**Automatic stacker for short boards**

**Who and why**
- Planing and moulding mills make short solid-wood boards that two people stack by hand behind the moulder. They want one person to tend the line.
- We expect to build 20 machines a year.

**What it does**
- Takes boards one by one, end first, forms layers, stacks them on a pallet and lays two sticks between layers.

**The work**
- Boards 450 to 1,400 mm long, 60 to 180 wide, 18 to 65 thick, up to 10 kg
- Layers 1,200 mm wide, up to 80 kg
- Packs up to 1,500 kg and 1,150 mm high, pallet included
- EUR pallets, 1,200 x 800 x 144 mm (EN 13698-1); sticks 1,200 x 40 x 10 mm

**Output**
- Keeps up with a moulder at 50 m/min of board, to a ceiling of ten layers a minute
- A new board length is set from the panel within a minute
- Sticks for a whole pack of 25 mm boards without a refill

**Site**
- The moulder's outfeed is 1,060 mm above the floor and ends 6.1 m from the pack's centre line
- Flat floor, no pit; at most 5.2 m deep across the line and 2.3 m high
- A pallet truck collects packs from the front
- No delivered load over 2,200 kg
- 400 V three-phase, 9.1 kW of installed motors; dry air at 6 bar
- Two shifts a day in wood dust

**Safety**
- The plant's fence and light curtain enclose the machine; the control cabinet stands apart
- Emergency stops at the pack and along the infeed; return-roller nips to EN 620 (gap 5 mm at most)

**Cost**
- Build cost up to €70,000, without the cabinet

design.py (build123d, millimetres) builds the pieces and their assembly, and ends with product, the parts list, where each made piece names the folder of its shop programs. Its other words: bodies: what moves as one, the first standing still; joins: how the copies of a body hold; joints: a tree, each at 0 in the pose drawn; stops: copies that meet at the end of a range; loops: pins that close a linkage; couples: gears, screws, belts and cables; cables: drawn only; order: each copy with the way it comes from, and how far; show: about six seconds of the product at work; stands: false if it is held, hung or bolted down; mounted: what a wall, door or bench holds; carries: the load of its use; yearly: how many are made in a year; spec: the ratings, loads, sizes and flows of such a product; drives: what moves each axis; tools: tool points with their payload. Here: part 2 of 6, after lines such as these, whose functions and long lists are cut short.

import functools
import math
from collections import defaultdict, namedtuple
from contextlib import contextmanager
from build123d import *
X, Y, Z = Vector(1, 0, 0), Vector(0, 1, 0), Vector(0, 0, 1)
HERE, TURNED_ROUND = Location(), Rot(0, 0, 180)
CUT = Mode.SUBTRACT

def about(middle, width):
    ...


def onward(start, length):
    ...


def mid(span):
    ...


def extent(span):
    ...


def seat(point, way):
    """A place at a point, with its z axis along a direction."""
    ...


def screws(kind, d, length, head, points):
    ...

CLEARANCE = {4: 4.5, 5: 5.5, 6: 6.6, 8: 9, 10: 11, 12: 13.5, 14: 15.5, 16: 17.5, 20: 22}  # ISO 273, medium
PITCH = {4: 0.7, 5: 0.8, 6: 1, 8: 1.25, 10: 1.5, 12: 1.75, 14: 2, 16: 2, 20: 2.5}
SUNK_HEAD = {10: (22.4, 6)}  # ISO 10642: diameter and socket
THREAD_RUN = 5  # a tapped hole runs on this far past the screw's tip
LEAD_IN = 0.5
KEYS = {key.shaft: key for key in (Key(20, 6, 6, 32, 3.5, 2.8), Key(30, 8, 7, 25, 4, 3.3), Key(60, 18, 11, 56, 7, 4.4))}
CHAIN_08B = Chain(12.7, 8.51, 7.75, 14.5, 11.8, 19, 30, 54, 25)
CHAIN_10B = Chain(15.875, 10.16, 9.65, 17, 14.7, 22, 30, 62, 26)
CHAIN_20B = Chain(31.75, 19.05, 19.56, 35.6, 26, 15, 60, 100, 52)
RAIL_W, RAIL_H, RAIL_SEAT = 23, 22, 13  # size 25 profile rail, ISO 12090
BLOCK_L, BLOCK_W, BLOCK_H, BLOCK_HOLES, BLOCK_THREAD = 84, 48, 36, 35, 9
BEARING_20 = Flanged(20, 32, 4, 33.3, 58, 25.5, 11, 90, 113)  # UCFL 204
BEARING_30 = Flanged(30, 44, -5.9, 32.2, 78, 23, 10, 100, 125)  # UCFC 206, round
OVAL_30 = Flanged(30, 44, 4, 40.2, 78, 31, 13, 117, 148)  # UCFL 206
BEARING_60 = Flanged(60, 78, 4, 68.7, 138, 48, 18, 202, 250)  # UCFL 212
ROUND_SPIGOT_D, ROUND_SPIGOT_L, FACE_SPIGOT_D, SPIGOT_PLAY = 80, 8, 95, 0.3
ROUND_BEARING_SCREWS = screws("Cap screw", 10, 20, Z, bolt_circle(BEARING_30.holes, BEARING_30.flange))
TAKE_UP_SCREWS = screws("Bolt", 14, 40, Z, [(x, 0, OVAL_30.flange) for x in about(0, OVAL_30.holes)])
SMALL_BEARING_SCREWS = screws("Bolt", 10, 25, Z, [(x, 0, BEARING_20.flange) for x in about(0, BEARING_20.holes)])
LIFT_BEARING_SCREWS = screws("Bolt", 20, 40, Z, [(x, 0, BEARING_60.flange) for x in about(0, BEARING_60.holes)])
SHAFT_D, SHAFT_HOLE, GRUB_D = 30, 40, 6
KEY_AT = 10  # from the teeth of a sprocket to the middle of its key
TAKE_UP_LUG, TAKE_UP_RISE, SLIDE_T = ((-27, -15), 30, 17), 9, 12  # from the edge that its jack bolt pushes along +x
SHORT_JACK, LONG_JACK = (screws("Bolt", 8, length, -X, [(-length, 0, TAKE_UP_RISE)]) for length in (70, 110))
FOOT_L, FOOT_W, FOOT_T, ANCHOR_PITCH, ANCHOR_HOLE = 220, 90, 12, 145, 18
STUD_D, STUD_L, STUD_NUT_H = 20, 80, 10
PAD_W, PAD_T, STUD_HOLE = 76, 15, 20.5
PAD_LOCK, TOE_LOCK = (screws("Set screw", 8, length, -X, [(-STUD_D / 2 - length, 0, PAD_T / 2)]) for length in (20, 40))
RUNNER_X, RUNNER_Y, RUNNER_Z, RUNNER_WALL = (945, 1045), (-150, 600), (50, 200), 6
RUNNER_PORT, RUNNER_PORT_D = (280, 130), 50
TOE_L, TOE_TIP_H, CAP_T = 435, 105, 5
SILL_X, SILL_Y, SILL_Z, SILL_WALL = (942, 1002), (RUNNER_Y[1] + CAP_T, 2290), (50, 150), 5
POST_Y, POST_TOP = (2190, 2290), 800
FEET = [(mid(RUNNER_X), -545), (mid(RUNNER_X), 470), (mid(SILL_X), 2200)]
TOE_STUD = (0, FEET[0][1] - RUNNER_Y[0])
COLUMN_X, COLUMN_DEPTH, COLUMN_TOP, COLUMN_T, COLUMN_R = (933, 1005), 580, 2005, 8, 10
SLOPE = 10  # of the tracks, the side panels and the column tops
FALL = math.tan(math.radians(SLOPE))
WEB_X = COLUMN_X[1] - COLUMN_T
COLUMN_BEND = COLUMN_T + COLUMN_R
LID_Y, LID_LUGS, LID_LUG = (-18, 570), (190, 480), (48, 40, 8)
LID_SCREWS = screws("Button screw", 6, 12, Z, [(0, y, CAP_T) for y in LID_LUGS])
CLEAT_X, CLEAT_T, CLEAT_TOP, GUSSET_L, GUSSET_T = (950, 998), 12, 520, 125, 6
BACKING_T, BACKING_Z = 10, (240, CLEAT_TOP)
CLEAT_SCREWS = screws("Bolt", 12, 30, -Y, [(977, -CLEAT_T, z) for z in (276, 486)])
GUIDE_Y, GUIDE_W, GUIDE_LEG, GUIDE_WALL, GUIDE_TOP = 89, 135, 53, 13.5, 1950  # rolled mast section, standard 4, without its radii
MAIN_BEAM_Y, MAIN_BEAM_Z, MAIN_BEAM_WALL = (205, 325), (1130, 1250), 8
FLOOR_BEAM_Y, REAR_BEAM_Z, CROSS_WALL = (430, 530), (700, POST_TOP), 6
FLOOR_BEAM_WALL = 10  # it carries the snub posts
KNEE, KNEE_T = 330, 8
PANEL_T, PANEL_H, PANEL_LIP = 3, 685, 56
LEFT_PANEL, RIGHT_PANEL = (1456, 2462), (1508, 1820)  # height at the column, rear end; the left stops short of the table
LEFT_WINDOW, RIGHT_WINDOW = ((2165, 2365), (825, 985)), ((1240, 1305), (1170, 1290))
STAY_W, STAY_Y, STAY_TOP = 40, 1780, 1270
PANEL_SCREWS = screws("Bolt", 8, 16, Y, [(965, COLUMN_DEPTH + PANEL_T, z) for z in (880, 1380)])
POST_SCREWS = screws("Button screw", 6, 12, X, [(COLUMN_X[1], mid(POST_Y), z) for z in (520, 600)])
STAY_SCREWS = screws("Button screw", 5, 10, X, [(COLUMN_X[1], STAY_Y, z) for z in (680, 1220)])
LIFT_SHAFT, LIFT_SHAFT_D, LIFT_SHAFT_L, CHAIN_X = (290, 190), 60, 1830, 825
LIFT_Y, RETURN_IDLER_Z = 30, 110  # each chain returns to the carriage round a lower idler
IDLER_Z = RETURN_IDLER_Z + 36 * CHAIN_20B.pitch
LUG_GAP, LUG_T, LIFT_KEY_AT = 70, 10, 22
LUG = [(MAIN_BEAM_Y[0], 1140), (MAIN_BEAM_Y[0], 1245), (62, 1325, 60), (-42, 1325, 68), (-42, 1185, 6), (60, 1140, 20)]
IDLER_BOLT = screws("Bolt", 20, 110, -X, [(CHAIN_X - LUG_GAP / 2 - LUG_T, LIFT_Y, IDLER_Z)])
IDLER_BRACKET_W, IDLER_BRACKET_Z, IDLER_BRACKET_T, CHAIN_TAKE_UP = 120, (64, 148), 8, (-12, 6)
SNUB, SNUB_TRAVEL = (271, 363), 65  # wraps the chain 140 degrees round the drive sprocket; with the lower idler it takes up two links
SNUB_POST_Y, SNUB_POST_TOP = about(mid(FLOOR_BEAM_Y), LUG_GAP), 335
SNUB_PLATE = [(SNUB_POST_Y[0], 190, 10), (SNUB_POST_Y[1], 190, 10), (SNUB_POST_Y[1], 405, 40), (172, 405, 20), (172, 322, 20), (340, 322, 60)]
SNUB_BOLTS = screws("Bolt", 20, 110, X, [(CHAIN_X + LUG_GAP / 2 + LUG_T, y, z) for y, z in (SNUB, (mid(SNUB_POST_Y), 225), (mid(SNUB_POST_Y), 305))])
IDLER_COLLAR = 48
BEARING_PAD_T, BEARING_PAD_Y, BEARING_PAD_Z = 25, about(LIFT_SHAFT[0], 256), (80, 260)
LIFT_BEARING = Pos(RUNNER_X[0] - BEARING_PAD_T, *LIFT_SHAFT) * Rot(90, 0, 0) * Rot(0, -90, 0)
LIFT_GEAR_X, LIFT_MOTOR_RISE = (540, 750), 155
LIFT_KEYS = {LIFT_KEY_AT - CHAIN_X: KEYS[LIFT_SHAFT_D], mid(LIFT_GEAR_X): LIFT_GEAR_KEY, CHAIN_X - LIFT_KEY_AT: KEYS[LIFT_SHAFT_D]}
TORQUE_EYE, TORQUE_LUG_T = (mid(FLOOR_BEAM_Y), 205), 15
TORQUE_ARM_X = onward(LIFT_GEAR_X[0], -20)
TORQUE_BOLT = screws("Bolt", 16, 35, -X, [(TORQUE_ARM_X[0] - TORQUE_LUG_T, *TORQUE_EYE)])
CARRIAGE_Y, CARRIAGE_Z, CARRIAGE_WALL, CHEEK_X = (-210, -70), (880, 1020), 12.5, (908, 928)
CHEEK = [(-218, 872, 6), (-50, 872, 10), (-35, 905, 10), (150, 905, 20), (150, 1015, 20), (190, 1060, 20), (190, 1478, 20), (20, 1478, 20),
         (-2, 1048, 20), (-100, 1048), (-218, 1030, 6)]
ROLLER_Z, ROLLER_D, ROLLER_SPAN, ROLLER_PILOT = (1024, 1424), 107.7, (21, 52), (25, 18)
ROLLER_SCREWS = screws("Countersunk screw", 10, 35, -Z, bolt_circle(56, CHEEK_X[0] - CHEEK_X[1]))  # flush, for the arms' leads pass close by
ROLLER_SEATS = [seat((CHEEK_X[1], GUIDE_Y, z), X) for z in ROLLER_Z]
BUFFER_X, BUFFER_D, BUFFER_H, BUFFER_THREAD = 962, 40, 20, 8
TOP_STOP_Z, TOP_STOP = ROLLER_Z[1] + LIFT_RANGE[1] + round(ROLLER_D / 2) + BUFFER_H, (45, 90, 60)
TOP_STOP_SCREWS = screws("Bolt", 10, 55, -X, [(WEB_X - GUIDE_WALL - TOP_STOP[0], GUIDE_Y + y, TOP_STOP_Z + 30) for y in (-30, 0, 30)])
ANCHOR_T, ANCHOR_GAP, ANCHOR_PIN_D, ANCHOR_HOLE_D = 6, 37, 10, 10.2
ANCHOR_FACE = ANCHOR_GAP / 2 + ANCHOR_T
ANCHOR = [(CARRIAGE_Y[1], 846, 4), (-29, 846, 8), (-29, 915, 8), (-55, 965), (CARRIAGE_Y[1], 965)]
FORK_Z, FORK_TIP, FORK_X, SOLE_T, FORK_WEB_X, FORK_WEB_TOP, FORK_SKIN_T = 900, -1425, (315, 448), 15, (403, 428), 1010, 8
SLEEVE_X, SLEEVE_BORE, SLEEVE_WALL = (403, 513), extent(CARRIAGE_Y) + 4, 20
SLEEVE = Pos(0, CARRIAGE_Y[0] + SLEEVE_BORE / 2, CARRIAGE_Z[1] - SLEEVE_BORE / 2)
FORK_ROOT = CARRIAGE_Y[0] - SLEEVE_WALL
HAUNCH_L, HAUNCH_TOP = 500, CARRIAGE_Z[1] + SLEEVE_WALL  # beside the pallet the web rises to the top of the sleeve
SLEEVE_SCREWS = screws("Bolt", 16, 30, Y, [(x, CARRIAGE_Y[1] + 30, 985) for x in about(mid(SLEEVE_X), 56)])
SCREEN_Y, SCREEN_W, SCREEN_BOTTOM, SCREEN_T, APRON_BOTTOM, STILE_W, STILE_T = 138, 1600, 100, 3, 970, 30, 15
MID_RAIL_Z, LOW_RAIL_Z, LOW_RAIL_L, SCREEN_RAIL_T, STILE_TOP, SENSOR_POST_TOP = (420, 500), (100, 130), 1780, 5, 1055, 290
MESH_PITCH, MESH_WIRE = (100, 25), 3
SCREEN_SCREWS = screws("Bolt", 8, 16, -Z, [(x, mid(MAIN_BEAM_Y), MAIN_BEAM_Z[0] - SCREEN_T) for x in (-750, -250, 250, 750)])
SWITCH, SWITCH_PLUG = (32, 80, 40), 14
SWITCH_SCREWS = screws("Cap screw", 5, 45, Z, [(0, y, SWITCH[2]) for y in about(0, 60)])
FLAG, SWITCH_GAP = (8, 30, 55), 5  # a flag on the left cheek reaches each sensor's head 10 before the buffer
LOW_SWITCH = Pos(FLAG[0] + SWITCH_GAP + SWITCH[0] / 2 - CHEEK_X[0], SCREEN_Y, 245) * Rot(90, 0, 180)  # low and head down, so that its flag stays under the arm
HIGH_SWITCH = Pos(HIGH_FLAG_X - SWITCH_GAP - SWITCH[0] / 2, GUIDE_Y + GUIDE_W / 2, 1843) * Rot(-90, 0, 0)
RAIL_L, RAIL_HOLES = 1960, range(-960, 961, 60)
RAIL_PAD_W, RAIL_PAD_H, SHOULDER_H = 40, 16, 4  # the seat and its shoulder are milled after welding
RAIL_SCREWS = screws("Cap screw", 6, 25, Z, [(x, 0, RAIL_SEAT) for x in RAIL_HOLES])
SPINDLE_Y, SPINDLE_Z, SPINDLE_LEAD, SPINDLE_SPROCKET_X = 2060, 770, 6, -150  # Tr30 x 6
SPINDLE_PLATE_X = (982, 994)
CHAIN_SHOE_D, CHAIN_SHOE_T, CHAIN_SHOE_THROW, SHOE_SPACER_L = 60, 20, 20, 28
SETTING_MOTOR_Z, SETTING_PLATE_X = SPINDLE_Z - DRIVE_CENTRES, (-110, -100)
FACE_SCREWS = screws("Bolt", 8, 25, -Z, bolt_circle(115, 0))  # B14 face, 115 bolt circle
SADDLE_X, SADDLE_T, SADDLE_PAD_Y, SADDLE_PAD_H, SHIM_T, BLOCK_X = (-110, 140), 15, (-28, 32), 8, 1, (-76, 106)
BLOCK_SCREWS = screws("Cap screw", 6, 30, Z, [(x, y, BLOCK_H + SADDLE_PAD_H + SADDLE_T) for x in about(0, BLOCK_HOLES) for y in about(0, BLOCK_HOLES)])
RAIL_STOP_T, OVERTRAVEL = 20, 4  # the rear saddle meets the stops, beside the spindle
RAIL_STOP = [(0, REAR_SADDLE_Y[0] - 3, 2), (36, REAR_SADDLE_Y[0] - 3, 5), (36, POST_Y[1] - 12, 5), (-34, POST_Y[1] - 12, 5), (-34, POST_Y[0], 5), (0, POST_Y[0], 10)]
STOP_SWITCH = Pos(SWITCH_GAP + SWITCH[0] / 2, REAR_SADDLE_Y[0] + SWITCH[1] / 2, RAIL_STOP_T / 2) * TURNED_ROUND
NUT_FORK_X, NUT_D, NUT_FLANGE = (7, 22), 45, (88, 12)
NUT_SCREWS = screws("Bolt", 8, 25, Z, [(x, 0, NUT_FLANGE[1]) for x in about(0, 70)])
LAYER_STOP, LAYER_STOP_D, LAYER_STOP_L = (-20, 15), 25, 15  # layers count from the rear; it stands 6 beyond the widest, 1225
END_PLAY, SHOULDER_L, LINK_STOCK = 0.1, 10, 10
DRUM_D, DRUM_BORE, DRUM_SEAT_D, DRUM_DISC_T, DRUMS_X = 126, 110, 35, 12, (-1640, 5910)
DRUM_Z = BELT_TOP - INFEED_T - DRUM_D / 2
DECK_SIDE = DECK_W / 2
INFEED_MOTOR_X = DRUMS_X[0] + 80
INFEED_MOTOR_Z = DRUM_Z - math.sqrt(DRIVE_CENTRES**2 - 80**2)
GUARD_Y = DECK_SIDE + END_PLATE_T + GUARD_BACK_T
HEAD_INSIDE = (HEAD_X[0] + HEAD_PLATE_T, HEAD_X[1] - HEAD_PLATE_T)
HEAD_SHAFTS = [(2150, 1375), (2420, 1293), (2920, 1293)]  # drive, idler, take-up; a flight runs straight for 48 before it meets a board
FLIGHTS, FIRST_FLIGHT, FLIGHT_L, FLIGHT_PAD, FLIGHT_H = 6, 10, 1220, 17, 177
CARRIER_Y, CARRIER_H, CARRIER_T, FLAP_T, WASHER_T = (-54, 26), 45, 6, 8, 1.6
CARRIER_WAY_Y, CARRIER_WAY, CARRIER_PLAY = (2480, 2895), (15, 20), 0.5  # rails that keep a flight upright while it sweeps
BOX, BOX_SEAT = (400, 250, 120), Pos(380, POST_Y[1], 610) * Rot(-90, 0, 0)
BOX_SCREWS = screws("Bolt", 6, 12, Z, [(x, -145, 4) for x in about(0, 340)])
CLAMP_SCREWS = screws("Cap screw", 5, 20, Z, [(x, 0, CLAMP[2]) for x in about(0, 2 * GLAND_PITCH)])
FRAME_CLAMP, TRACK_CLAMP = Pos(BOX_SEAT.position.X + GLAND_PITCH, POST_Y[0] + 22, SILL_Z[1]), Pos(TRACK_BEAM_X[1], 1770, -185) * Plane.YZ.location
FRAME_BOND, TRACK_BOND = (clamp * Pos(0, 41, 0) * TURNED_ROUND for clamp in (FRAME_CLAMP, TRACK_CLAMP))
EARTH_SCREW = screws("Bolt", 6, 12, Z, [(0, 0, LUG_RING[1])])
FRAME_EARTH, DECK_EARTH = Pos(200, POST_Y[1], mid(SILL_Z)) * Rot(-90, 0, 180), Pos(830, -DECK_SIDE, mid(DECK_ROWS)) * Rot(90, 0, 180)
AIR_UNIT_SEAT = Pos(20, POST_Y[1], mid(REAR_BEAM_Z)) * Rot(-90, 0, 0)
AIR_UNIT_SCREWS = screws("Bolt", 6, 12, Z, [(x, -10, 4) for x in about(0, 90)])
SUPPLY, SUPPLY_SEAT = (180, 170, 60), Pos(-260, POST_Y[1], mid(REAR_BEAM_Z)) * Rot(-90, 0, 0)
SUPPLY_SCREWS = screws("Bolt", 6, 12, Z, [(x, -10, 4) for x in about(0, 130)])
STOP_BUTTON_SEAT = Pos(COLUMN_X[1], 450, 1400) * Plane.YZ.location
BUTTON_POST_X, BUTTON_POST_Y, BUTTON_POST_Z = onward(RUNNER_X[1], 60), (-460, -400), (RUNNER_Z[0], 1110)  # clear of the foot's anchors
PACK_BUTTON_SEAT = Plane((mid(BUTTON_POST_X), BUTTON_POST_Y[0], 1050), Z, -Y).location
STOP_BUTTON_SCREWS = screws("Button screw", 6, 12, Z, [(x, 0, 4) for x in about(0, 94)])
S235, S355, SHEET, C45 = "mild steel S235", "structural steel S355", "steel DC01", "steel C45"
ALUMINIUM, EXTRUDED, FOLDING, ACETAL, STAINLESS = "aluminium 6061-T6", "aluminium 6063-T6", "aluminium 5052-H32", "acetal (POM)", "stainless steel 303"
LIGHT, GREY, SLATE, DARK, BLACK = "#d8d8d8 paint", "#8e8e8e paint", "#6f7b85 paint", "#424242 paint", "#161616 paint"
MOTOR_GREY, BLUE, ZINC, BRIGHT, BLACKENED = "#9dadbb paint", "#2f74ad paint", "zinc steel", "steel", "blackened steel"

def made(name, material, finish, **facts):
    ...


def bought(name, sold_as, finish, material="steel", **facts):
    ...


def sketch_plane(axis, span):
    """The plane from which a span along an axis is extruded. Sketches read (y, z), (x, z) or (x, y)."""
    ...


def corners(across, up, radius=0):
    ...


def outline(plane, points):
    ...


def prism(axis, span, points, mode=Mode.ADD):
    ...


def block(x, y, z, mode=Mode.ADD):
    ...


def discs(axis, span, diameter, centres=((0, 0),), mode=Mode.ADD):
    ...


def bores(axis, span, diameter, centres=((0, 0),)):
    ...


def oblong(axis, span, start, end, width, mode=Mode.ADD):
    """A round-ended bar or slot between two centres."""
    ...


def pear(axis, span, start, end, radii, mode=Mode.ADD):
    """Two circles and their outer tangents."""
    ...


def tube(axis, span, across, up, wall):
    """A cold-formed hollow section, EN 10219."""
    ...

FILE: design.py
def angle_bar(axis, span, heel, legs, wall):
    """An angle section; the signs of the legs say which way they point from the heel."""
    (a, b), (wall_a, wall_b) = heel, (math.copysign(wall, leg) for leg in legs)
    prism(axis, span, [(a, b), (a + legs[0], b), (a + legs[0], b + wall_b), (a + wall_a, b + wall_b), (a + wall_a, b + legs[1]), (a, b + legs[1])])


def folded(axis, span, path, thickness, radius):
    """Sheet bent along a path, with its thickness on the path's left."""
    points = [Vector(point) for point in path]
    lefts = [Z.cross(b - a).normalized() for a, b in zip(points, points[1:])]
    face, back = [], []
    for point, before, after in zip(points, lefts[:1] + lefts, lefts + lefts[-1:]):
        turn = before.cross(after).Z
        radii = (0, 0) if abs(turn) < 1e-9 else (radius + thickness, radius) if turn > 0 else (radius, radius + thickness)
        behind = point + (before + after) * (thickness / (1 + before.dot(after)))
        face.append((point.X, point.Y, radii[0]))
        back.append((behind.X, behind.Y, radii[1]))
    prism(axis, span, face + back[::-1])


def lip(start, end, outward, toward, height, thickness):
    """A square flange on the edge start-end of a sheet's outer face, bent with a radius of one thickness."""
    plane = Plane(origin=start, x_dir=outward, z_dir=outward.cross(toward))
    with BuildSketch(plane) as section:
        with Locations((0, 2 * thickness)):
            Circle(2 * thickness)
            Circle(thickness, mode=CUT)
        Rectangle(2 * thickness, 2 * thickness, align=Align.MIN, mode=Mode.INTERSECT)
        with Locations((thickness, 2 * thickness)):
            Rectangle(thickness, height - 2 * thickness, align=Align.MIN)
    run = Vector(end) - Vector(start)
    extrude(section.sketch, run.length, dir=run.normalized())


def turned(profile, mode=Mode.ADD):
    """A profile of (radius, z) revolved about z."""
    revolve(outline(Plane.XZ, profile), Axis.Z, mode=mode)


def stepped(steps):
    """The profile of a shaft from steps of (diameter, from, to), with a lead-in at both ends."""
    profile = [(diameter / 2, z) for diameter, *span in steps for z in span]
    (first_r, first), (last_r, last) = profile[0], profile[-1]
    return [(0, first), (first_r - LEAD_IN, first), (first_r, first + LEAD_IN), *profile[1:-1], (last_r, last - LEAD_IN), (last_r - LEAD_IN, last), (0, last)]


def sleeve(outside, bore, length):
    """The profile of a bush, with a lead-in at both ends of its bore."""
    inner, outer = bore / 2, outside / 2
    return [(inner, LEAD_IN), (inner + LEAD_IN, 0), (outer, 0), (outer, length), (inner + LEAD_IN, length), (inner, length - LEAD_IN)]


def sink(places, diameter, depth):
    with Locations(*places):
        Cylinder(diameter / 2, depth, align=(Align.CENTER, Align.CENTER, Align.MAX), mode=CUT)


def clearance_holes(*patterns):
    for pattern in patterns:
        sink(pattern.places, CLEARANCE[pattern.d], pattern.length)


def tapped_holes(*patterns):
    for pattern in patterns:
        sink(pattern.places, pattern.d, pattern.length + THREAD_RUN)


def threads_of(pattern, grip):
    """The tapped holes of a bought unit, for screws that first pass through so much grip."""
    return [{"male": False, "d": pattern.d, "pitch": PITCH[pattern.d], "from": list((place * Pos(0, 0, -grip)).position),
             "to": list((place * Pos(0, 0, -pattern.length - THREAD_RUN)).position)} for place in pattern.places]


def bore_thread(d, length, centre=(0, 0), pitch=None):
    """A tapped hole that rises from z = 0."""
    return [{"male": False, "d": d, "pitch": pitch or PITCH[d], "from": [*centre, 0], "to": [*centre, length]}]


def keyseats(seats):
    """Closed keyseats on the +x side of a shaft along z, from {middle: key}."""
    for z, key in seats.items():
        start, end = about(z, key.length - key.width)
        oblong("x", (key.shaft / 2 - key.shaft_depth, key.shaft), (0, start), (0, end), key.width, CUT)


def keyed_bore(diameter, span):
    key = KEYS[diameter]
    bores("z", span, diameter)
    block((0, diameter / 2 + key.hub_depth), about(0, key.width), span, CUT)


def finned_motor(axis, span, centre, diameter, fins=16):
    """A three-phase motor: end shield, finned stator and fan cowl, from span[0] to span[1]."""
    start, end = span
    shield, cowl = start + (end - start) * 0.1, start + (end - start) * 0.72
    ribs = sorted((shield, cowl))
    with BuildSketch(sketch_plane(axis, ribs)) as section:
        with Locations(centre):
            Circle(diameter / 2 - 9)
            with PolarLocations(diameter / 2 - 7, fins):
                Rectangle(12, 4)
    extrude(section.sketch, extent(ribs))
    discs(axis, sorted((start, shield)), diameter, [centre])
    discs(axis, sorted((cowl, end)), diameter, [centre])


class Loop:
    """A roller chain round like sprockets, listed anticlockwise; a snub bends it from outside. Places along it are counted in links."""

    def __init__(self, chain, wheels, first_roller=0.0, snub=None):
        self.chain, self.wheels, self.first_roller = chain, [Vector(wheel) for wheel in wheels], first_roller
        self.radius = chain.pitch / 2 / math.sin(math.pi / chain.teeth)
        self.sides = [-1 if wheel == snub else 1 for wheel in wheels]
        self.pairs = [(k, (k + 1) % len(wheels)) for k in range(len(wheels))]
        self.normals, lengths = [], []
        for a, b in self.pairs:
            run, across = self.wheels[b] - self.wheels[a], (self.sides[a] - self.sides[b]) * self.radius
            self.normals.append(math.degrees(math.atan2(-run.X, run.Y) + math.asin(across / run.length)))
            lengths.append(math.sqrt(run.length**2 - across**2))
        self.wrap_links = [self.sides[b] * (self.normals[b] - self.normals[a]) % 360 * chain.teeth / 360 for a, b in self.pairs]
        self.links = round(sum(lengths) / chain.pitch + sum(self.wrap_links))
        self.run_links = [length / sum(lengths) * (self.links - sum(self.wrap_links)) for length in lengths]

    def beside(self, wheel, angle, offset=0):
        """The point on a sprocket at which the chain's outward normal has this angle, so far outside the pitch line."""
        return self.wheels[wheel] + X.rotate(Axis.Z, angle) * (self.sides[wheel] * self.radius + offset)

    def at(self, link):
        """The point on the pitch line, and the angle of its outward normal."""
        for (a, b), normal, straight, wrap in zip(self.pairs, self.normals, self.run_links, self.wrap_links):
            if link <= straight:
                start, end = self.beside(a, normal), self.beside(b, normal)
                return start + (end - start) * (link / straight), normal
            if link <= straight + wrap:
                angle = normal + self.sides[b] * (link - straight) * 360 / self.chain.teeth
                return self.beside(b, angle), angle
            link -= straight + wrap

    def roller(self, number):
        return self.at(self.first_roller + number)[0]

    def phase(self, wheel):
        """The angle at which a sprocket has a tooth gap."""
        leaves, side = sum(self.run_links[:wheel]) + sum(self.wrap_links[:wheel]), self.sides[wheel]
        return self.normals[wheel] + 180 * (side < 0) - side * ((leaves - self.first_roller) % 1) * 360 / self.chain.teeth

    def axle(self, wheel, plane=Plane.YZ):
        return plane.location * Pos(self.wheels[wheel]) * Rot(0, 0, self.phase(wheel))

    def rim(self, plane, offset):
        """The area inside a line that runs so far outside the pitch line."""
        with BuildSketch(plane) as area:
            with BuildLine():
                for (a, b), normal, wrap in zip(self.pairs, self.normals, self.wrap_links):
                    turn = self.sides[b] * wrap * 360 / self.chain.teeth
                    Line(self.beside(a, normal, offset), self.beside(b, normal, offset))
                    ThreePointArc(*[self.beside(b, normal + share * turn, offset) for share in (0, 0.5, 1)])
            make_face()
        return area.sketch


def roller_chain(loop, axis="x"):
    chain = loop.chain
    for span in ((-chain.outer / 2, -chain.inner / 2), (chain.inner / 2, chain.outer / 2)):
        plane = sketch_plane(axis, span)
        extrude(loop.rim(plane, chain.height / 2), extent(span), dir=plane.z_dir)
        extrude(loop.rim(plane, -chain.height / 2), extent(span), dir=plane.z_dir, mode=CUT)
    discs(axis, about(0, chain.inner), chain.roller, [loop.roller(k) for k in range(loop.links)])


def toothed_rim(chain):
    radius, root = chain.pitch / 2 / math.sin(math.pi / chain.teeth), chain.roller / 2 + 0.1
    flank, depth = math.radians(32), chain.pitch / 2
    foot, tip = (-root * math.sin(flank), root * math.cos(flank)), (depth, root / math.cos(flank) + depth * math.tan(flank))
    with BuildSketch() as wheel:
        Circle(radius + 0.22 * chain.pitch)
        with PolarLocations(radius, chain.teeth):
            Circle(root, mode=CUT)
            Polygon((foot[0], -foot[1]), (tip[0], -tip[1]), tip, foot, align=None, mode=CUT)
    extrude(wheel.sketch, 0.465 * chain.inner, both=True)


LIFT_LOOP = Loop(CHAIN_20B, [(LIFT_Y, IDLER_Z), (LIFT_Y, RETURN_IDLER_Z), LIFT_SHAFT, SNUB], 0.25, SNUB)
HEAD_LOOP = Loop(CHAIN_10B, HEAD_SHAFTS, 0.5)
SETTING_LOOP = Loop(CHAIN_08B, [(SPINDLE_Y, SPINDLE_Z), (SPINDLE_Y, SETTING_MOTOR_Z)])
INFEED_LOOP = Loop(CHAIN_08B, [(DRUMS_X[0], DRUM_Z), (INFEED_MOTOR_X, INFEED_MOTOR_Z)])
ANCHOR_PINS = [LIFT_LOOP.roller(k) for k in (11, 12)]
FLIGHT_SEATS = [Pos(0, point.X, point.Y) * Rot(angle - 90, 0, 0) for point, angle in (HEAD_LOOP.at(FIRST_FLIGHT + k * HEAD_LOOP.links / FLIGHTS) for k in range(FLIGHTS))]
SWEEP_Z = HEAD_SHAFTS[1][1] - HEAD_LOOP.radius - FLIGHT_PAD - CARRIER_T / 2  # the carriers' ends on the lower run
CARRIER_WAYS = [[Pos(x, mid(CARRIER_WAY_Y), SWEEP_Z) * side * Rot(angle, 0, 0) for angle in (0, 180)] for x, side in zip(HEAD_INSIDE, (HERE, TURNED_ROUND))]
SETTING_MOTOR = Pos(SETTING_PLATE_X[1], SPINDLE_Y, SETTING_MOTOR_Z) * Plane.YZ.location
INFEED_MOTOR = Pos(INFEED_MOTOR_X, DECK_SIDE, INFEED_MOTOR_Z) * Plane.XZ.location
SETTING_MOTOR_SCREWS = FACE_SCREWS.at(SETTING_MOTOR * Pos(0, 0, SETTING_PLATE_X[0] - SETTING_PLATE_X[1]))
INFEED_MOTOR_SCREWS = FACE_SCREWS.at(INFEED_MOTOR * Pos(0, 0, DECK_SIDE - GUARD_Y))


def other_side(pattern, plane=Plane.XZ):
    """The same screws, mirrored in a plane through the origin."""
    def mirrored(v):
        return v - plane.z_dir * (2 * v.dot(plane.z_dir))
    return pattern._replace(places=[seat(mirrored(place.position), mirrored(place.z_axis.direction)) for place in pattern.places])


def shoe_seat(loop, plane, out, side):
    """The pivot of a chain shoe, midway between two sprockets, with its x axis toward the strand that it presses."""
    start, end = loop.wheels
    across = Z.cross(end - start).normalized() * side
    pivot = (start + end) / 2 + across * (loop.radius - (loop.chain.height + CHAIN_SHOE_D) / 2 + CHAIN_SHOE_THROW)
    return Plane(plane.from_local_coords(pivot), plane.from_local_coords(across) - plane.origin, out).location


SETTING_SHOE, INFEED_SHOE = shoe_seat(SETTING_LOOP, Plane.YZ.offset(SETTING_PLATE_X[0]), -X, -1), shoe_seat(INFEED_LOOP, Plane.XZ.offset(-GUARD_Y), Y, 1)
SETTING_SHOE_BOLT = screws("Bolt", 10, 60, Z, [(0, 0, SHOE_SPACER_L + CHAIN_SHOE_T)]).at(SETTING_SHOE)
INFEED_SHOE_BOLT = screws("Bolt", 10, 90, Z, [(0, 0, 2 * SHOE_SPACER_L + CHAIN_SHOE_T)]).at(INFEED_SHOE)


# ================================================================ Frame
@made("Foot plate", S235, ZINC, threads=bore_thread(STUD_D, FOOT_T))
def make_foot_plate():
    with BuildPart() as part:
        prism("z", (0, FOOT_T), corners(about(0, FOOT_L), about(0, FOOT_W), 6))
        bores("z", (0, FOOT_T), ANCHOR_HOLE, [(x, 0) for x in about(0, ANCHOR_PITCH)])  # for M16 floor anchors
        bores("z", (0, FOOT_T), STUD_D)
    return part.part


@made("Stud pad", S235, LIGHT)
def make_stud_pad():
    """It slides on the stud and rests on the levelling nut; a set screw then locks it."""
    with BuildPart() as part:
        prism("z", (0, PAD_T), corners(about(0, PAD_W - 16), about(0, PAD_W), 4))
        bores("z", (0, PAD_T), STUD_HOLE)
        tapped_holes(PAD_LOCK)
    return part.part


@made("Right runner", S235, LIGHT)
def make_right_runner():
    with BuildPart() as part:
        tube("y", RUNNER_Y, RUNNER_X, RUNNER_Z, RUNNER_WALL)
        bores("x", onward(RUNNER_X[1], -RUNNER_WALL), RUNNER_PORT_D, [RUNNER_PORT])
        bores("z", onward(RUNNER_Z[0], RUNNER_WALL), STUD_D + 1, [FEET[1]])
        bores("z", onward(RUNNER_Z[1], -RUNNER_WALL), BUFFER_THREAD, [(BUFFER_X, GUIDE_Y)])
    return part.part


@made("Left runner", S235, LIGHT)
def make_left_runner():
    right = make_right_runner()
    with BuildPart() as part:
        add(right)
        mirror(about=Plane.YZ, mode=Mode.REPLACE)
    return part.part


@made("Toe side", S235, LIGHT)
def make_toe_side():
    with BuildPart() as part:
        height = extent(RUNNER_Z)
        prism("x", (0, RUNNER_WALL), [(0, 0), (0, height - RUNNER_WALL), (-TOE_L, TOE_TIP_H - RUNNER_WALL), (-TOE_L, 0)])
        clearance_holes(TOE_LOCK.at(Pos(extent(RUNNER_X) / 2, TOE_STUD[1])))
    return part.part


@made("Toe top", S235, LIGHT)
def make_toe_top():
    with BuildPart() as part:
        block(about(0, extent(RUNNER_X) - RUNNER_WALL), (-TOE_L - 1, 0), (0, RUNNER_WALL))
    return part.part


@made("Toe sole", S235, LIGHT)
def make_toe_sole():
    with BuildPart() as part:
        block(about(0, extent(RUNNER_X) - 2 * RUNNER_WALL), (-TOE_L, 0), (0, PAD_T))
        bores("z", (0, PAD_T), STUD_HOLE, [TOE_STUD])
        tapped_holes(TOE_LOCK.at(Pos(TOE_STUD)))
    return part.part


@made("Toe cap", S235, LIGHT)
def make_toe_cap():
    with BuildPart() as part:
        prism("y", (-CAP_T, 0), corners(about(0, extent(RUNNER_X)), (0, TOE_TIP_H), 6))
    return part.part


@made("Runner cap", S235, LIGHT)
def make_runner_cap():
    with BuildPart() as part:
        prism("y", (0, CAP_T), corners(about(0, extent(RUNNER_X) + 10), (0, extent(RUNNER_Z)), 8))
    return part.part


@made("Sill", S235, LIGHT)
def make_sill():
    with BuildPart() as part:
        tube("y", SILL_Y, SILL_X, SILL_Z, SILL_WALL)
        bores("z", onward(SILL_Z[0], SILL_WALL), STUD_D + 1, [FEET[2]])
    return part.part


@made("Rear post", S235, LIGHT)
def make_rear_post():
    with BuildPart() as part:
        tube("z", (SILL_Z[1], POST_TOP), SILL_X, POST_Y, CROSS_WALL)
        tapped_holes(POST_SCREWS)
    return part.part


@made("Panel stay", S235, LIGHT)
def make_panel_stay():
    with BuildPart() as part:
        tube("z", (SILL_Z[1], STAY_TOP), onward(SILL_X[1], -STAY_W), about(STAY_Y, STAY_W), SILL_WALL)
        tapped_holes(STAY_SCREWS)
    return part.part


@made("Button post", S235, LIGHT)
def make_button_post():
    """Holds the stop button beside the pack."""
    with BuildPart() as part:
        tube("z", BUTTON_POST_Z, BUTTON_POST_X, BUTTON_POST_Y, CROSS_WALL)
        tapped_holes(STOP_BUTTON_SCREWS.at(PACK_BUTTON_SEAT))
    return part.part


@made("Knee plate", S235, LIGHT)
def make_knee_plate():
    with BuildPart() as part:
        prism("y", about(0, KNEE_T), [(0, 15), (0, KNEE), (-20, KNEE), (-KNEE, 20), (-KNEE, 0), (-15, 0)])
    return part.part


def column_shell():
    """A folded channel, open toward the lift, whose top falls to the rear."""
    inner, outer = COLUMN_X
    folded("z", (RUNNER_Z[1], COLUMN_TOP), [(inner, 0), (outer, 0), (outer, COLUMN_DEPTH), (inner, COLUMN_DEPTH)], COLUMN_T, COLUMN_R)
    rear = COLUMN_DEPTH - COLUMN_BEND - 4
    low = COLUMN_TOP - (rear - COLUMN_BEND) * FALL
    prism("x", COLUMN_X, [(COLUMN_BEND, COLUMN_TOP), (rear, low), (rear, low - 5), (COLUMN_DEPTH, low - 5), (COLUMN_DEPTH, COLUMN_TOP)], CUT)
    tapped_holes(CLEAT_SCREWS._replace(length=CLEAT_T + COLUMN_T), PANEL_SCREWS)


@made("Right column", S235, LIGHT)
def make_right_column():
    with BuildPart() as part:
        column_shell()
        tapped_holes(STOP_BUTTON_SCREWS.at(STOP_BUTTON_SEAT))
        sink([STOP_BUTTON_SEAT], 20, COLUMN_T)  # for the stop button's cable
    return part.part


@made("Left column", S235, LIGHT)
def make_left_column():
    with BuildPart() as part:
        column_shell()
        mirror(about=Plane.YZ, mode=Mode.REPLACE)
    return part.part


@made("Column lid", S235, LIGHT)
def make_column_lid():
    with BuildPart() as part:
        prism("z", (0, CAP_T), corners(about(0, extent(COLUMN_X)), LID_Y, 8))
        clearance_holes(LID_SCREWS)
    return part.part


@made("Lid lug", S235, LIGHT)
def make_lid_lug():
    with BuildPart() as part:
        block(onward(WEB_X - mid(COLUMN_X), -LID_LUG[0]), about(0, LID_LUG[1]), (-LID_LUG[2], 0))
        bores("z", (-LID_LUG[2], 0), LID_SCREWS.d)
    return part.part


@made("Column cleat", S235, LIGHT)
def make_column_cleat():
    with BuildPart() as part:
        prism("y", (-CLEAT_T, 0), corners(CLEAT_X, (RUNNER_Z[1], CLEAT_TOP)))
        clearance_holes(CLEAT_SCREWS)
    return part.part


@made("Cleat backing", S235, LIGHT)
def make_cleat_backing():
    """Thickens the column's flange; the two are tapped together after welding."""
    with BuildPart() as part:
        prism("y", onward(COLUMN_T, BACKING_T), corners((CLEAT_X[0], COLUMN_X[1] - COLUMN_BEND), BACKING_Z, 3))
        tapped_holes(CLEAT_SCREWS)
    return part.part


@made("Column gusset", S235, LIGHT)
def make_column_gusset():
    with BuildPart() as part:
        height = CLEAT_TOP - RUNNER_Z[1]
        prism("x", (0, GUSSET_T), [(0, 0), (0, height), (-10, height), (-GUSSET_L, 10), (-GUSSET_L, 0)])
    return part.part


def guide_channel():
    block(onward(WEB_X, -GUIDE_LEG), about(GUIDE_Y, GUIDE_W), (RUNNER_Z[1], GUIDE_TOP))
    block((WEB_X - GUIDE_LEG, WEB_X - GUIDE_WALL), about(GUIDE_Y, GUIDE_W - 2 * GUIDE_WALL), (RUNNER_Z[1], GUIDE_TOP), CUT)
    tapped_holes(TOP_STOP_SCREWS)


@made("Right guide channel", S355, GREY)
def make_right_guide_channel():
    with BuildPart() as part:
        guide_channel()
    return part.part


@made("Left guide channel", S355, GREY)
def make_left_guide_channel():
    with BuildPart() as part:
        guide_channel()
        mirror(about=Plane.YZ, mode=Mode.REPLACE)
        sink(SWITCH_SCREWS.at(HIGH_SWITCH).places, SWITCH_SCREWS.d, SWITCH[2] + GUIDE_WALL)
    return part.part


@made("Top stop", S235, GREY)
def make_top_stop():
    with BuildPart() as part:
        depth, length, height = TOP_STOP
        block(onward(WEB_X - GUIDE_WALL, -depth), about(GUIDE_Y, length), onward(TOP_STOP_Z, height))
        clearance_holes(TOP_STOP_SCREWS)
        bores("z", onward(TOP_STOP_Z, 2 * BUFFER_THREAD), BUFFER_THREAD, [(BUFFER_X, GUIDE_Y)])
    return part.part


@made("Main beam", S355, LIGHT)
def make_main_beam():
    with BuildPart() as part:
        tube("x", (-WEB_X, WEB_X), MAIN_BEAM_Y, MAIN_BEAM_Z, MAIN_BEAM_WALL)
        tapped_holes(SCREEN_SCREWS)
    return part.part


@made("Floor beam", S355, LIGHT)
def make_floor_beam():
    with BuildPart() as part:
        tube("x", (-RUNNER_X[0], RUNNER_X[0]), FLOOR_BEAM_Y, SILL_Z, FLOOR_BEAM_WALL)
    return part.part


@made("Sill beam", S235, LIGHT)
def make_sill_beam():
    with BuildPart() as part:
        tube("x", (-SILL_X[0], SILL_X[0]), POST_Y, SILL_Z, CROSS_WALL)
        tapped_holes(EARTH_SCREW.at(FRAME_EARTH))
        for pattern in (CLAMP_SCREWS.at(FRAME_CLAMP), EARTH_SCREW.at(FRAME_BOND)):
            tapped_holes(pattern, other_side(pattern, Plane.YZ))
    return part.part


@made("Rear beam", S235, LIGHT)
def make_rear_beam():
    with BuildPart() as part:
        tube("x", (-SILL_X[0], SILL_X[0]), POST_Y, REAR_BEAM_Z, CROSS_WALL)
        tapped_holes(BOX_SCREWS.at(BOX_SEAT), AIR_UNIT_SCREWS.at(AIR_UNIT_SEAT), SUPPLY_SCREWS.at(SUPPLY_SEAT))
    return part.part


def side_panel(top, end, window):
    """A sloping sheet with lips on its front, top and rear edges."""
    x, bend, relief = COLUMN_X[1], 2 * PANEL_T, 10
    front, rear = COLUMN_DEPTH + bend, end - bend
    low = top - (rear - front) * FALL
    prism("x", onward(x, -PANEL_T), [(front, top), (front, top - PANEL_H), (rear, low - PANEL_H), (rear, low)])
    lip((x, front, top - relief), (x, front, top - PANEL_H + relief), -Y, -X, PANEL_LIP, PANEL_T)
    lip((x, rear, low - relief), (x, rear, low - PANEL_H + relief), Y, -X, PANEL_LIP, PANEL_T)
    lip((x, front + relief, top - relief * FALL), (x, rear - relief, low + relief * FALL), Z.rotate(Axis.X, -SLOPE), -X, PANEL_LIP, PANEL_T)
    prism("x", onward(x, -PANEL_T), corners(*window, 15), CUT)
    clearance_holes(PANEL_SCREWS)


@made("Right panel", SHEET, LIGHT)
def make_right_panel():
    with BuildPart() as part:
        side_panel(*RIGHT_PANEL, RIGHT_WINDOW)
        clearance_holes(STAY_SCREWS)
    return part.part


@made("Left panel", SHEET, LIGHT)
def make_left_panel():
    """The track's motor passes through the window when the arms are set wide."""
    with BuildPart() as part:
        side_panel(*LEFT_PANEL, LEFT_WINDOW)
        clearance_holes(POST_SCREWS)
        mirror(about=Plane.YZ, mode=Mode.REPLACE)
    return part.part


# ================================================================ Fork lift
@made("Idler lug", S355, LIGHT)
def make_idler_lug():
    with BuildPart() as part:
        prism("x", about(0, LUG_T), LUG)
        bores("x", about(0, LUG_T), IDLER_BOLT.d + 0.5, [(LIFT_Y, IDLER_Z)])
    return part.part


@made("Idler bracket", S235, BLUE)
def make_idler_bracket():
    """The lower idler is clamped in its slot, which gives the slack to close the chain."""
    with BuildPart() as part:
        face, (front, rear) = CHAIN_X + LUG_GAP / 2, about(LIFT_Y, IDLER_BRACKET_W)
        folded("z", IDLER_BRACKET_Z, [(RUNNER_X[0], rear), (face, rear), (face, front), (RUNNER_X[0], front)], IDLER_BRACKET_T, 10)
        oblong("x", onward(face, IDLER_BRACKET_T), *[(LIFT_Y, RETURN_IDLER_Z + shift) for shift in CHAIN_TAKE_UP], IDLER_BOLT.d + 0.5, CUT)
    return part.part


@made("Snub post", S235, LIGHT)
def make_snub_post():
    with BuildPart() as part:
        block(about(CHAIN_X, LUG_GAP), SNUB_POST_Y, (SILL_Z[1], SNUB_POST_TOP))
        clearance_holes(SNUB_BOLTS)
    return part.part


@made("Snub plate", S355, DARK)
def make_snub_plate():
    with BuildPart() as part:
        prism("x", about(0, LUG_T), SNUB_PLATE)
        bores("x", about(0, LUG_T), SNUB_BOLTS.d + 0.5, [tuple(place.position)[1:] for place in SNUB_BOLTS.places[1:]])
        oblong("x", about(0, LUG_T), SNUB, (SNUB[0] - SNUB_TRAVEL, SNUB[1]), SNUB_BOLTS.d + 0.5, CUT)
    return part.part


@made("Take-up lug", S235, LIGHT)
def make_take_up_lug():
    with BuildPart() as part:
        span, width, height = TAKE_UP_LUG
        block(span, about(0, width), (0, height))
        tapped_holes(SHORT_JACK)
    return part.part


@made("Bearing pad", S235, LIGHT)
def make_bearing_pad():
    with BuildPart() as part:
        prism("x", onward(RUNNER_X[0], -BEARING_PAD_T), corners(BEARING_PAD_Y, BEARING_PAD_Z, 10))
        tapped_holes(LIFT_BEARING_SCREWS.at(LIFT_BEARING))
    return part.part


@made("Torque lug", S235, LIGHT)
def make_torque_lug():
    with BuildPart() as part:
        y, z = TORQUE_EYE
        prism("x", onward(TORQUE_ARM_X[0], -TORQUE_LUG_T), [(y - 36, SILL_Z[1]), (y + 36, SILL_Z[1]), (y + 30, z + 30, 20), (y - 30, z + 30, 20)])
        clearance_holes(TORQUE_BOLT)
    return part.part


@made("Lift shaft", C45, BRIGHT)
def make_lift_shaft():
    with BuildPart() as part:
        turned(stepped([(LIFT_SHAFT_D, *about(0, LIFT_SHAFT_L))]))
        keyseats(LIFT_KEYS)
    return part.part


@made("Carriage beam", S355, DARK)
def make_carriage_beam():
    with BuildPart() as part:
        tube("x", (-CHEEK_X[0], CHEEK_X[0]), CARRIAGE_Y, CARRIAGE_Z, CARRIAGE_WALL)
    return part.part


@made("Carriage cheek", S355, DARK)
def make_carriage_cheek():
    """It is countersunk from both faces, and so serves on either side."""
    with BuildPart() as part:
        prism("x", CHEEK_X, CHEEK)
        bores("x", CHEEK_X, ROLLER_PILOT[0], [(GUIDE_Y, z) for z in ROLLER_Z])
        heads = ROLLER_SCREWS.at(*ROLLER_SEATS).places
        with Locations(*heads, *[head * Pos(0, 0, -extent(CHEEK_X)) * Rot(180, 0, 0) for head in heads]):
            CounterSinkHole(CLEARANCE[ROLLER_SCREWS.d] / 2, SUNK_HEAD[ROLLER_SCREWS.d][0] / 2, counter_sink_angle=90)
    return part.part


@made("Sensor flag", S235, DARK)
def make_sensor_flag():
    with BuildPart() as part:
        block(*[(0, size) for size in FLAG])
    return part.part


@made("Anchor plate", S355, DARK)
def make_anchor_plate():
    with BuildPart() as part:
        prism("x", about(0, ANCHOR_T), ANCHOR)
        bores("x", about(0, ANCHOR_T), ANCHOR_HOLE_D, ANCHOR_PINS)
    return part.part


ANCHOR_TIP = ANCHOR_FACE + 10
ANCHOR_THREADS = [{"male": True, "d": ANCHOR_PIN_D, "pitch": PITCH[ANCHOR_PIN_D], "from": [ANCHOR_FACE - 3, pin.X, pin.Y], "to": [ANCHOR_TIP, pin.X, pin.Y]} for pin in ANCHOR_PINS]


@bought("Anchor link", "connecting link 20B-1 with two extended pins, threaded M10", BLACKENED, threads=ANCHOR_THREADS)
def make_anchor_link():
    """It closes the lift chain and hangs the carriage on it."""
    with BuildPart() as part:
        oblong("x", onward(-ANCHOR_FACE, -4), *ANCHOR_PINS, CHAIN_20B.height)
        discs("x", (-ANCHOR_FACE, ANCHOR_TIP), ANCHOR_PIN_D, ANCHOR_PINS)
    return part.part


def sleeve_side():
    """One of four plates, each lapping the next, that are welded into the fork's sleeve."""
    half = SLEEVE_BORE / 2
    block(SLEEVE_X, onward(half, SLEEVE_WALL), (-half, half + SLEEVE_WALL))


@made("Sleeve plate", S355, DARK)
def make_sleeve_plate():
    with BuildPart() as part:
        sleeve_side()
    return part.part


@made("Sleeve back", S355, DARK)
def make_sleeve_back():
    with BuildPart() as part:
        sleeve_side()
        tapped_holes(SLEEVE_SCREWS.at(SLEEVE.inverse()))
    return part.part

@made("Fork sole", S355, BLACK)
def make_fork_sole():
    with BuildPart() as part:
        prism("z", onward(FORK_Z, -SOLE_T), [(FORK_X[0], FORK_TIP, 6), (FORK_X[1], FORK_TIP, 3), (FORK_X[1], FORK_ROOT), (FORK_X[0], FORK_ROOT, 6)])
    return part.part


@made("Fork web", S355, BLACK)
def make_fork_web():
    with BuildPart() as part:
        prism("x", FORK_WEB_X, [(FORK_TIP, FORK_Z), (FORK_ROOT, FORK_Z), (FORK_ROOT, HAUNCH_TOP), (FORK_ROOT - HAUNCH_L, FORK_WEB_TOP), (FORK_TIP, FORK_WEB_TOP)])
    return part.part


FORK_SKIN_LEAN = 6
FORK_SKIN_H = 110


@made("Fork skin", S355, BLACK)
def make_fork_skin():
    """Leans from the sole to the web and closes the fork to a triangle."""
    with BuildPart() as part:
        prism("x", (0, FORK_SKIN_T), corners((FORK_TIP, FORK_ROOT), (0, FORK_SKIN_H)))
    return part.part


@made("Screen apron", S235, DARK)
def make_screen_apron():
    with BuildPart() as part:
        front, top = SCREEN_Y - SCREEN_T, MAIN_BEAM_Z[0]
        folded("x", about(0, SCREEN_W), [(mid(MAIN_BEAM_Y) + 25, top), (front, top), (front, APRON_BOTTOM)], SCREEN_T, SCREEN_T)
        for side in (-1, 1):
            oblong("z", onward(top, -SCREEN_T), (side * 365, 168), (side * 440, 168), 14, CUT)
            bores("z", onward(top, -SCREEN_T), 50, [(side * 595, 180)])
        clearance_holes(SCREEN_SCREWS)
    return part.part


@made("Screen stile", S235, DARK)
def make_screen_stile():
    with BuildPart() as part:
        block(onward(-SCREEN_W / 2, STILE_W), onward(SCREEN_Y, STILE_T), (SCREEN_BOTTOM, STILE_TOP))
    return part.part


@made("Sensor post", S235, DARK)
def make_sensor_post():
    with BuildPart() as part:
        block(onward(-LOW_RAIL_L / 2, STILE_W), onward(SCREEN_Y, STILE_T), (SCREEN_BOTTOM, SENSOR_POST_TOP))
        sink(SWITCH_SCREWS.at(LOW_SWITCH).places, SWITCH_SCREWS.d, SWITCH[2] + STILE_T)
    return part.part


@made("Screen mid rail", S235, DARK)
def make_screen_mid_rail():
    with BuildPart() as part:
        block(about(0, SCREEN_W), onward(SCREEN_Y, -SCREEN_RAIL_T), MID_RAIL_Z)
    return part.part


@made("Screen low rail", S235, DARK)
def make_screen_low_rail():
    with BuildPart() as part:
        block(about(0, LOW_RAIL_L), onward(SCREEN_Y, -SCREEN_RAIL_T), LOW_RAIL_Z)
    return part.part


@bought("Wire mesh", "welded wire mesh 100 x 25 x 3, cut to size", DARK)
def make_wire_mesh():
    with BuildPart() as part:
        left, right = about(0, SCREEN_W - 2 * STILE_W)
        bottom, top = mid(LOW_RAIL_Z), APRON_BOTTOM + 20
        with Locations((0, SCREEN_Y, (bottom + top) / 2)):
            with Locations(*[(0, MESH_WIRE / 2, k * MESH_PITCH[1]) for k in range(-17, 18)]):
                Box(right - left, MESH_WIRE, MESH_WIRE)
            with Locations(*[(k * MESH_PITCH[0], 1.5 * MESH_WIRE, 0) for k in range(-7, 8)]):
                Box(MESH_WIRE, MESH_WIRE, top - bottom)
    return part.part


@bought("Lift chain", f"roller chain ISO 606 20B-1, {LIFT_LOOP.links} links, 95 kN", BLACKENED, grams=11000)
def make_lift_chain():
    with BuildPart() as part:
        roller_chain(LIFT_LOOP)
        bores("x", about(0, ANCHOR_GAP), ANCHOR_HOLE_D, [LIFT_LOOP.roller(k) for k in range(LIFT_LOOP.links)])
    return part.part


def sprocket(chain):
    with BuildPart() as part:
        toothed_rim(chain)
        discs("z", (0, chain.hub_length), chain.hub)
        keyed_bore(chain.bore, (-chain.inner, chain.hub_length))
        bores("x", (-chain.hub, 0), 8, [(0, chain.hub_length - 8)])
    return part.part


def grub_thread(d, z, bore, hub):
    """The tapped hole for a set screw on the -x side of a hub."""
    return [{"male": False, "d": d, "pitch": PITCH[d], "from": [-hub / 2, 0, z], "to": [-bore / 2, 0, z]}]


def sprocket_thread(chain):
    return grub_thread(8, chain.hub_length - 8, chain.bore, chain.hub)


@bought("Lift sprocket", "sprocket 20B-1, 15 teeth, hardened, bore 60 with keyway", BLACKENED, threads=sprocket_thread(CHAIN_20B))
def make_lift_sprocket():
    return sprocket(CHAIN_20B)


@bought("Head sprocket", "sprocket 10B-1, 22 teeth, hardened, bore 30 with keyway", BRIGHT, threads=sprocket_thread(CHAIN_10B))
def make_head_sprocket():
    return sprocket(CHAIN_10B)


@bought("Drive sprocket", "sprocket 08B-1, 19 teeth, hardened, bore 30 with keyway", BRIGHT, threads=sprocket_thread(CHAIN_08B))
def make_drive_sprocket():
    return sprocket(CHAIN_08B)


IDLER_UNIT = "idler sprocket 20B-1, 15 teeth, hardened, on a sealed roller bearing, bore 20"
ROLLER_UNIT = "adjustable combined track roller bearing 107.7, sealed, with flanged and spigoted stub"
LIFT_DRIVE = "helical-bevel gear motor 400 V 3 kW, 115:1, spring-applied brake, absolute encoder, hollow shaft 60"


@bought("Idler sprocket", IDLER_UNIT, BLACKENED)
def make_idler_sprocket():
    with BuildPart() as part:
        toothed_rim(CHAIN_20B)
        discs("z", about(0, 34), 85)
        bores("z", about(0, 34), 40.1)
    return part.part


@bought("Idler sleeve", IDLER_UNIT, BRIGHT)
def make_idler_sleeve():
    with BuildPart() as part:
        turned(stepped([(IDLER_COLLAR, -LUG_GAP / 2, -17.1), (40, -17.1, 17.1), (IDLER_COLLAR, 17.1, LUG_GAP / 2)]))
        bores("z", about(0, LUG_GAP), IDLER_BOLT.d + 0.1)
    return part.part


@bought("Roller stub", ROLLER_UNIT, BRIGHT, threads=threads_of(ROLLER_SCREWS, extent(CHEEK_X)))
def make_roller_stub():
    with BuildPart() as part:
        start, end = ROLLER_SPAN
        turned(stepped([(ROLLER_PILOT[0] - 0.04, -ROLLER_PILOT[1], 0), (80, 0, start - END_PLAY), (60, start - END_PLAY, end + END_PLAY),
                        (66, end + END_PLAY, WEB_X - GUIDE_WALL - CHEEK_X[1] - 0.3)]))
        tapped_holes(ROLLER_SCREWS)
    return part.part


@bought("Guide roller", ROLLER_UNIT, BRIGHT)
def make_guide_roller():
    with BuildPart() as part:
        discs("z", ROLLER_SPAN, ROLLER_D)
        bores("z", ROLLER_SPAN, 60.1)
    return part.part


LIFT_GEAR = Pos(0, *LIFT_SHAFT)


@bought("Lift gearmotor", LIFT_DRIVE, MOTOR_GREY, grams=98000, threads=threads_of(TORQUE_BOLT.at(LIFT_GEAR.inverse()), TORQUE_LUG_T))
def make_lift_gearmotor():
    with BuildPart() as part:
        centre = (mid(LIFT_GEAR_X), LIFT_MOTOR_RISE)
        prism("x", LIFT_GEAR_X, [(-92, -92, 60), (100, -92, 20), (130, -28, 10), (330, -28, 20), (330, 270, 15), (110, 270, 60), (-92, 80, 60)])
        finned_motor("y", (330, 800), centre, 200)
        discs("y", (800, 860), 70, [centre])  # encoder
        prism("x", onward(centre[0] + 85, 75), corners((420, 560), about(LIFT_MOTOR_RISE, 130), 10))  # terminal box
        pear("x", TORQUE_ARM_X, (160, 110), Vector(TORQUE_EYE) - LIFT_SHAFT, (55, 30))  # torque arm
        bores("x", LIFT_GEAR_X, 85.1)
        sink(TORQUE_BOLT.at(LIFT_GEAR.inverse()).places, TORQUE_BOLT.d, TORQUE_BOLT.length + 1)
    return part.part


@bought("Lift output", LIFT_DRIVE, BRIGHT, threads=grub_thread(8, 114, LIFT_SHAFT_D, 85))
def make_lift_output():
    with BuildPart() as part:
        span = (LIFT_GEAR_X[0] - mid(LIFT_GEAR_X), LIFT_GEAR_X[1] - mid(LIFT_GEAR_X) + 18)
        discs("z", span, 85)
        keyed_bore(LIFT_SHAFT_D, span)
        bores("x", (-85, 0), 8, [(0, 114)])
    return part.part


def buffer(diameter, height):
    with BuildPart() as part:
        turned(stepped([(BUFFER_THREAD, -10, 0), (diameter, 0, height)]))
    return part.part


BUFFER_STUD = [{"male": True, "d": BUFFER_THREAD, "pitch": PITCH[BUFFER_THREAD], "from": [0, 0, 0], "to": [0, 0, -10]}]


@bought("Lift buffer", "solid polyurethane buffer 40 x 20, 95 Shore A, 20 kN, with M8 stud", "black rubber", "TPU", threads=BUFFER_STUD)
def make_lift_buffer():
    return buffer(BUFFER_D, BUFFER_H)


@bought("Layer stop", "rubber buffer 25 x 15 with M8 stud", "black rubber", "rubber NR", threads=BUFFER_STUD)
def make_layer_stop():
    return buffer(LAYER_STOP_D, LAYER_STOP_L)


@bought("Limit sensor", "fail-safe inductive proximity sensor 24 V, two channels, turnable head, range 8 mm, M12 plug", "#2f74ad plastic", "PBT-GF30", grams=150)
def make_limit_sensor():
    with BuildPart() as part:
        prism("z", (0, SWITCH[2]), corners(about(0, SWITCH[0]), about(0, SWITCH[1]), 8))
        discs("y", onward(-SWITCH[1] / 2, -SWITCH_PLUG), 12, [(0, SWITCH[2] / 2)])
        clearance_holes(SWITCH_SCREWS)
    return part.part


# ================================================================ Flange bearings
def bearing_housing(size, pattern, round_flange=False):
    with BuildPart() as part:
        if round_flange:
            discs("z", (0, size.flange), size.length)
            discs("z", (-ROUND_SPIGOT_L, 0), ROUND_SPIGOT_D)
        else:
            for x in about(0, size.holes):
                pear("z", (0, size.flange), (0, 0), (x, 0), (size.boss / 2 + 1, (size.length - size.holes) / 2))
        turned([(0, 0), (size.boss / 2, 0), (size.boss / 2, size.boss_top, 6), (0, size.boss_top)])
        bores("z", (-ROUND_SPIGOT_L, size.boss_top), size.ring + 0.1)
        bores("z", about(size.boss_top / 2, 10.2), size.ring + 8.1)  # raceway
        clearance_holes(pattern)
    return part.part


def bearing_ring(size):
    """The inner ring, whose collar takes the set screw."""
    with BuildPart() as part:
        discs("z", (size.ring_foot, size.ring_top), size.ring)
        discs("z", about(size.boss_top / 2, 10), size.ring + 8)
        bores("z", (size.ring_foot, size.ring_top), size.bore)
        bores("x", (-size.ring, 0), GRUB_D, [(0, size.ring_top - 4.5)])
    return part.part


def ring_thread(size):
    return grub_thread(GRUB_D, size.ring_top - 4.5, size.bore, size.ring)


UNIT_20, UNIT_30, OVAL_UNIT, UNIT_60 = (f"flange bearing {number}, sealed" for number in ("UCFL 204", "UCFC 206", "UCFL 206", "UCFL 212"))


@bought("Spindle bearing", UNIT_20, BLACK, "cast iron")
def make_spindle_bearing():
    return bearing_housing(BEARING_20, SMALL_BEARING_SCREWS)


@bought("Spindle bearing ring", UNIT_20, BRIGHT, threads=ring_thread(BEARING_20))
def make_spindle_bearing_ring():
    return bearing_ring(BEARING_20)


@bought("Flange bearing", UNIT_30, DARK, "cast iron")
def make_flange_bearing():
    return bearing_housing(BEARING_30, ROUND_BEARING_SCREWS, round_flange=True)


@bought("Flange bearing ring", UNIT_30, BRIGHT, threads=ring_thread(BEARING_30))
def make_flange_bearing_ring():
    return bearing_ring(BEARING_30)


@bought("Take-up bearing", OVAL_UNIT, DARK, "cast iron")
def make_take_up_bearing():
    return bearing_housing(OVAL_30, TAKE_UP_SCREWS)


@bought("Take-up bearing ring", OVAL_UNIT, BRIGHT, threads=ring_thread(OVAL_30))
def make_take_up_bearing_ring():
    return bearing_ring(OVAL_30)


@bought("Lift bearing", UNIT_60, BLUE, "cast iron")
def make_lift_bearing():
    return bearing_housing(BEARING_60, LIFT_BEARING_SCREWS)


@bought("Lift bearing ring", UNIT_60, BRIGHT, threads=ring_thread(BEARING_60))
def make_lift_bearing_ring():
    return bearing_ring(BEARING_60)


# ================================================================ Length setting
RAIL_UNIT = "linear guide size 25: profile rail 1960 with four ball blocks and wipers"
SPINDLE_UNIT = "lead screw Tr30 x 6, right and left hand, self-locking, with two bronze flange nuts"
SETTING_DRIVE = "helical gear motor 400 V 0.37 kW, 9:1, with spring-applied brake and multi-turn absolute encoder"
BLOCK_TAPS = BLOCK_SCREWS._replace(length=SADDLE_T + SADDLE_PAD_H + BLOCK_THREAD - THREAD_RUN)


@bought("Profile rail", RAIL_UNIT, BRIGHT)
def make_profile_rail():
    with BuildPart() as part:
        block(about(0, RAIL_L), about(0, RAIL_W), (0, RAIL_H))
        for y in about(0, RAIL_W):
            block(about(0, RAIL_L), about(y, 6), (10, 16), CUT)
        clearance_holes(RAIL_SCREWS)
        bores("z", (RAIL_SEAT, RAIL_H), 11, [(x, 0) for x in RAIL_HOLES])
    return part.part


@bought("Rail block", RAIL_UNIT, BRIGHT, threads=threads_of(BLOCK_TAPS, SADDLE_T + SADDLE_PAD_H))
def make_rail_block():
    with BuildPart() as part:
        block(about(0, BLOCK_L), about(0, BLOCK_W), (5.5, BLOCK_H))
        block(about(0, BLOCK_L), about(0, RAIL_W + 0.1), (0, RAIL_H + 0.05), CUT)
        for y in about(0, RAIL_W):
            block(about(0, BLOCK_L), about(y, 5.9), (10.05, 15.95))
        tapped_holes(BLOCK_TAPS)
    return part.part


def milled_pad(length, across, height, guide):
    """A bar with a seat at this height for a guide of that width, which lies against a shoulder on its +y side."""
    block(about(0, length), across, (0, height + SHOULDER_H))
    block(about(0, length), (across[0], guide / 2), onward(height, SHOULDER_H), CUT)


@made("Rail pad", S235, LIGHT)
def make_rail_pad():
    with BuildPart() as part:
        milled_pad(RAIL_L, about(0, RAIL_PAD_W), RAIL_PAD_H, RAIL_W)
        tapped_holes(RAIL_SCREWS.at(Pos(0, 0, RAIL_PAD_H)))
    return part.part


@made("Saddle pad", S235, LIGHT)
def make_saddle_pad():
    with BuildPart() as part:
        milled_pad(extent(SADDLE_X) - 12, SADDLE_PAD_Y, SADDLE_PAD_H, BLOCK_W)
        clearance_holes(BLOCK_SCREWS.at(*[Pos(x, 0, -BLOCK_H) for x in about(0, extent(BLOCK_X))]))
    return part.part


@made("Rail stop", S235, LIGHT)
def make_rail_stop():
    with BuildPart() as part:
        prism("z", about(0, RAIL_STOP_T), RAIL_STOP)
        sink(SWITCH_SCREWS.at(STOP_SWITCH).places, SWITCH_SCREWS.d, SWITCH[2] + RAIL_STOP_T)
    return part.part


@made("Chain shoe", ACETAL, "#e8e8e8 plastic")
def make_chain_shoe():
    """An eccentric inside the chain; half a turn takes up 2.7% of its length."""
    with BuildPart() as part:
        discs("z", (0, CHAIN_SHOE_T), CHAIN_SHOE_D, [(-CHAIN_SHOE_THROW, 0)])
        bores("z", (0, CHAIN_SHOE_T), CLEARANCE[INFEED_SHOE_BOLT.d])
    return part.part


@bought("Setting spindle", SPINDLE_UNIT, BRIGHT)
def make_setting_spindle():
    with BuildPart() as part:
        shoulder, end = SPINDLE_PLATE_X[0] - 35, SPINDLE_PLATE_X[0] - 3  # the shoulders stand clear; set screws locate it
        turned(stepped([(BEARING_20.bore, -end, -shoulder), (SHAFT_D, -shoulder, shoulder), (BEARING_20.bore, shoulder, end)]))
        keyseats({SPINDLE_SPROCKET_X + KEY_AT: KEYS[SHAFT_D]})
    return part.part


@bought("Spindle nut", SPINDLE_UNIT, "bronze", "phosphor bronze")
def make_spindle_nut():
    with BuildPart() as part:
        turned(stepped([(NUT_D, -34, 0), (NUT_FLANGE[0], 0, NUT_FLANGE[1])]))
        bores("z", (-34, NUT_FLANGE[1]), SHAFT_D + 0.2)
        clearance_holes(NUT_SCREWS)
    return part.part
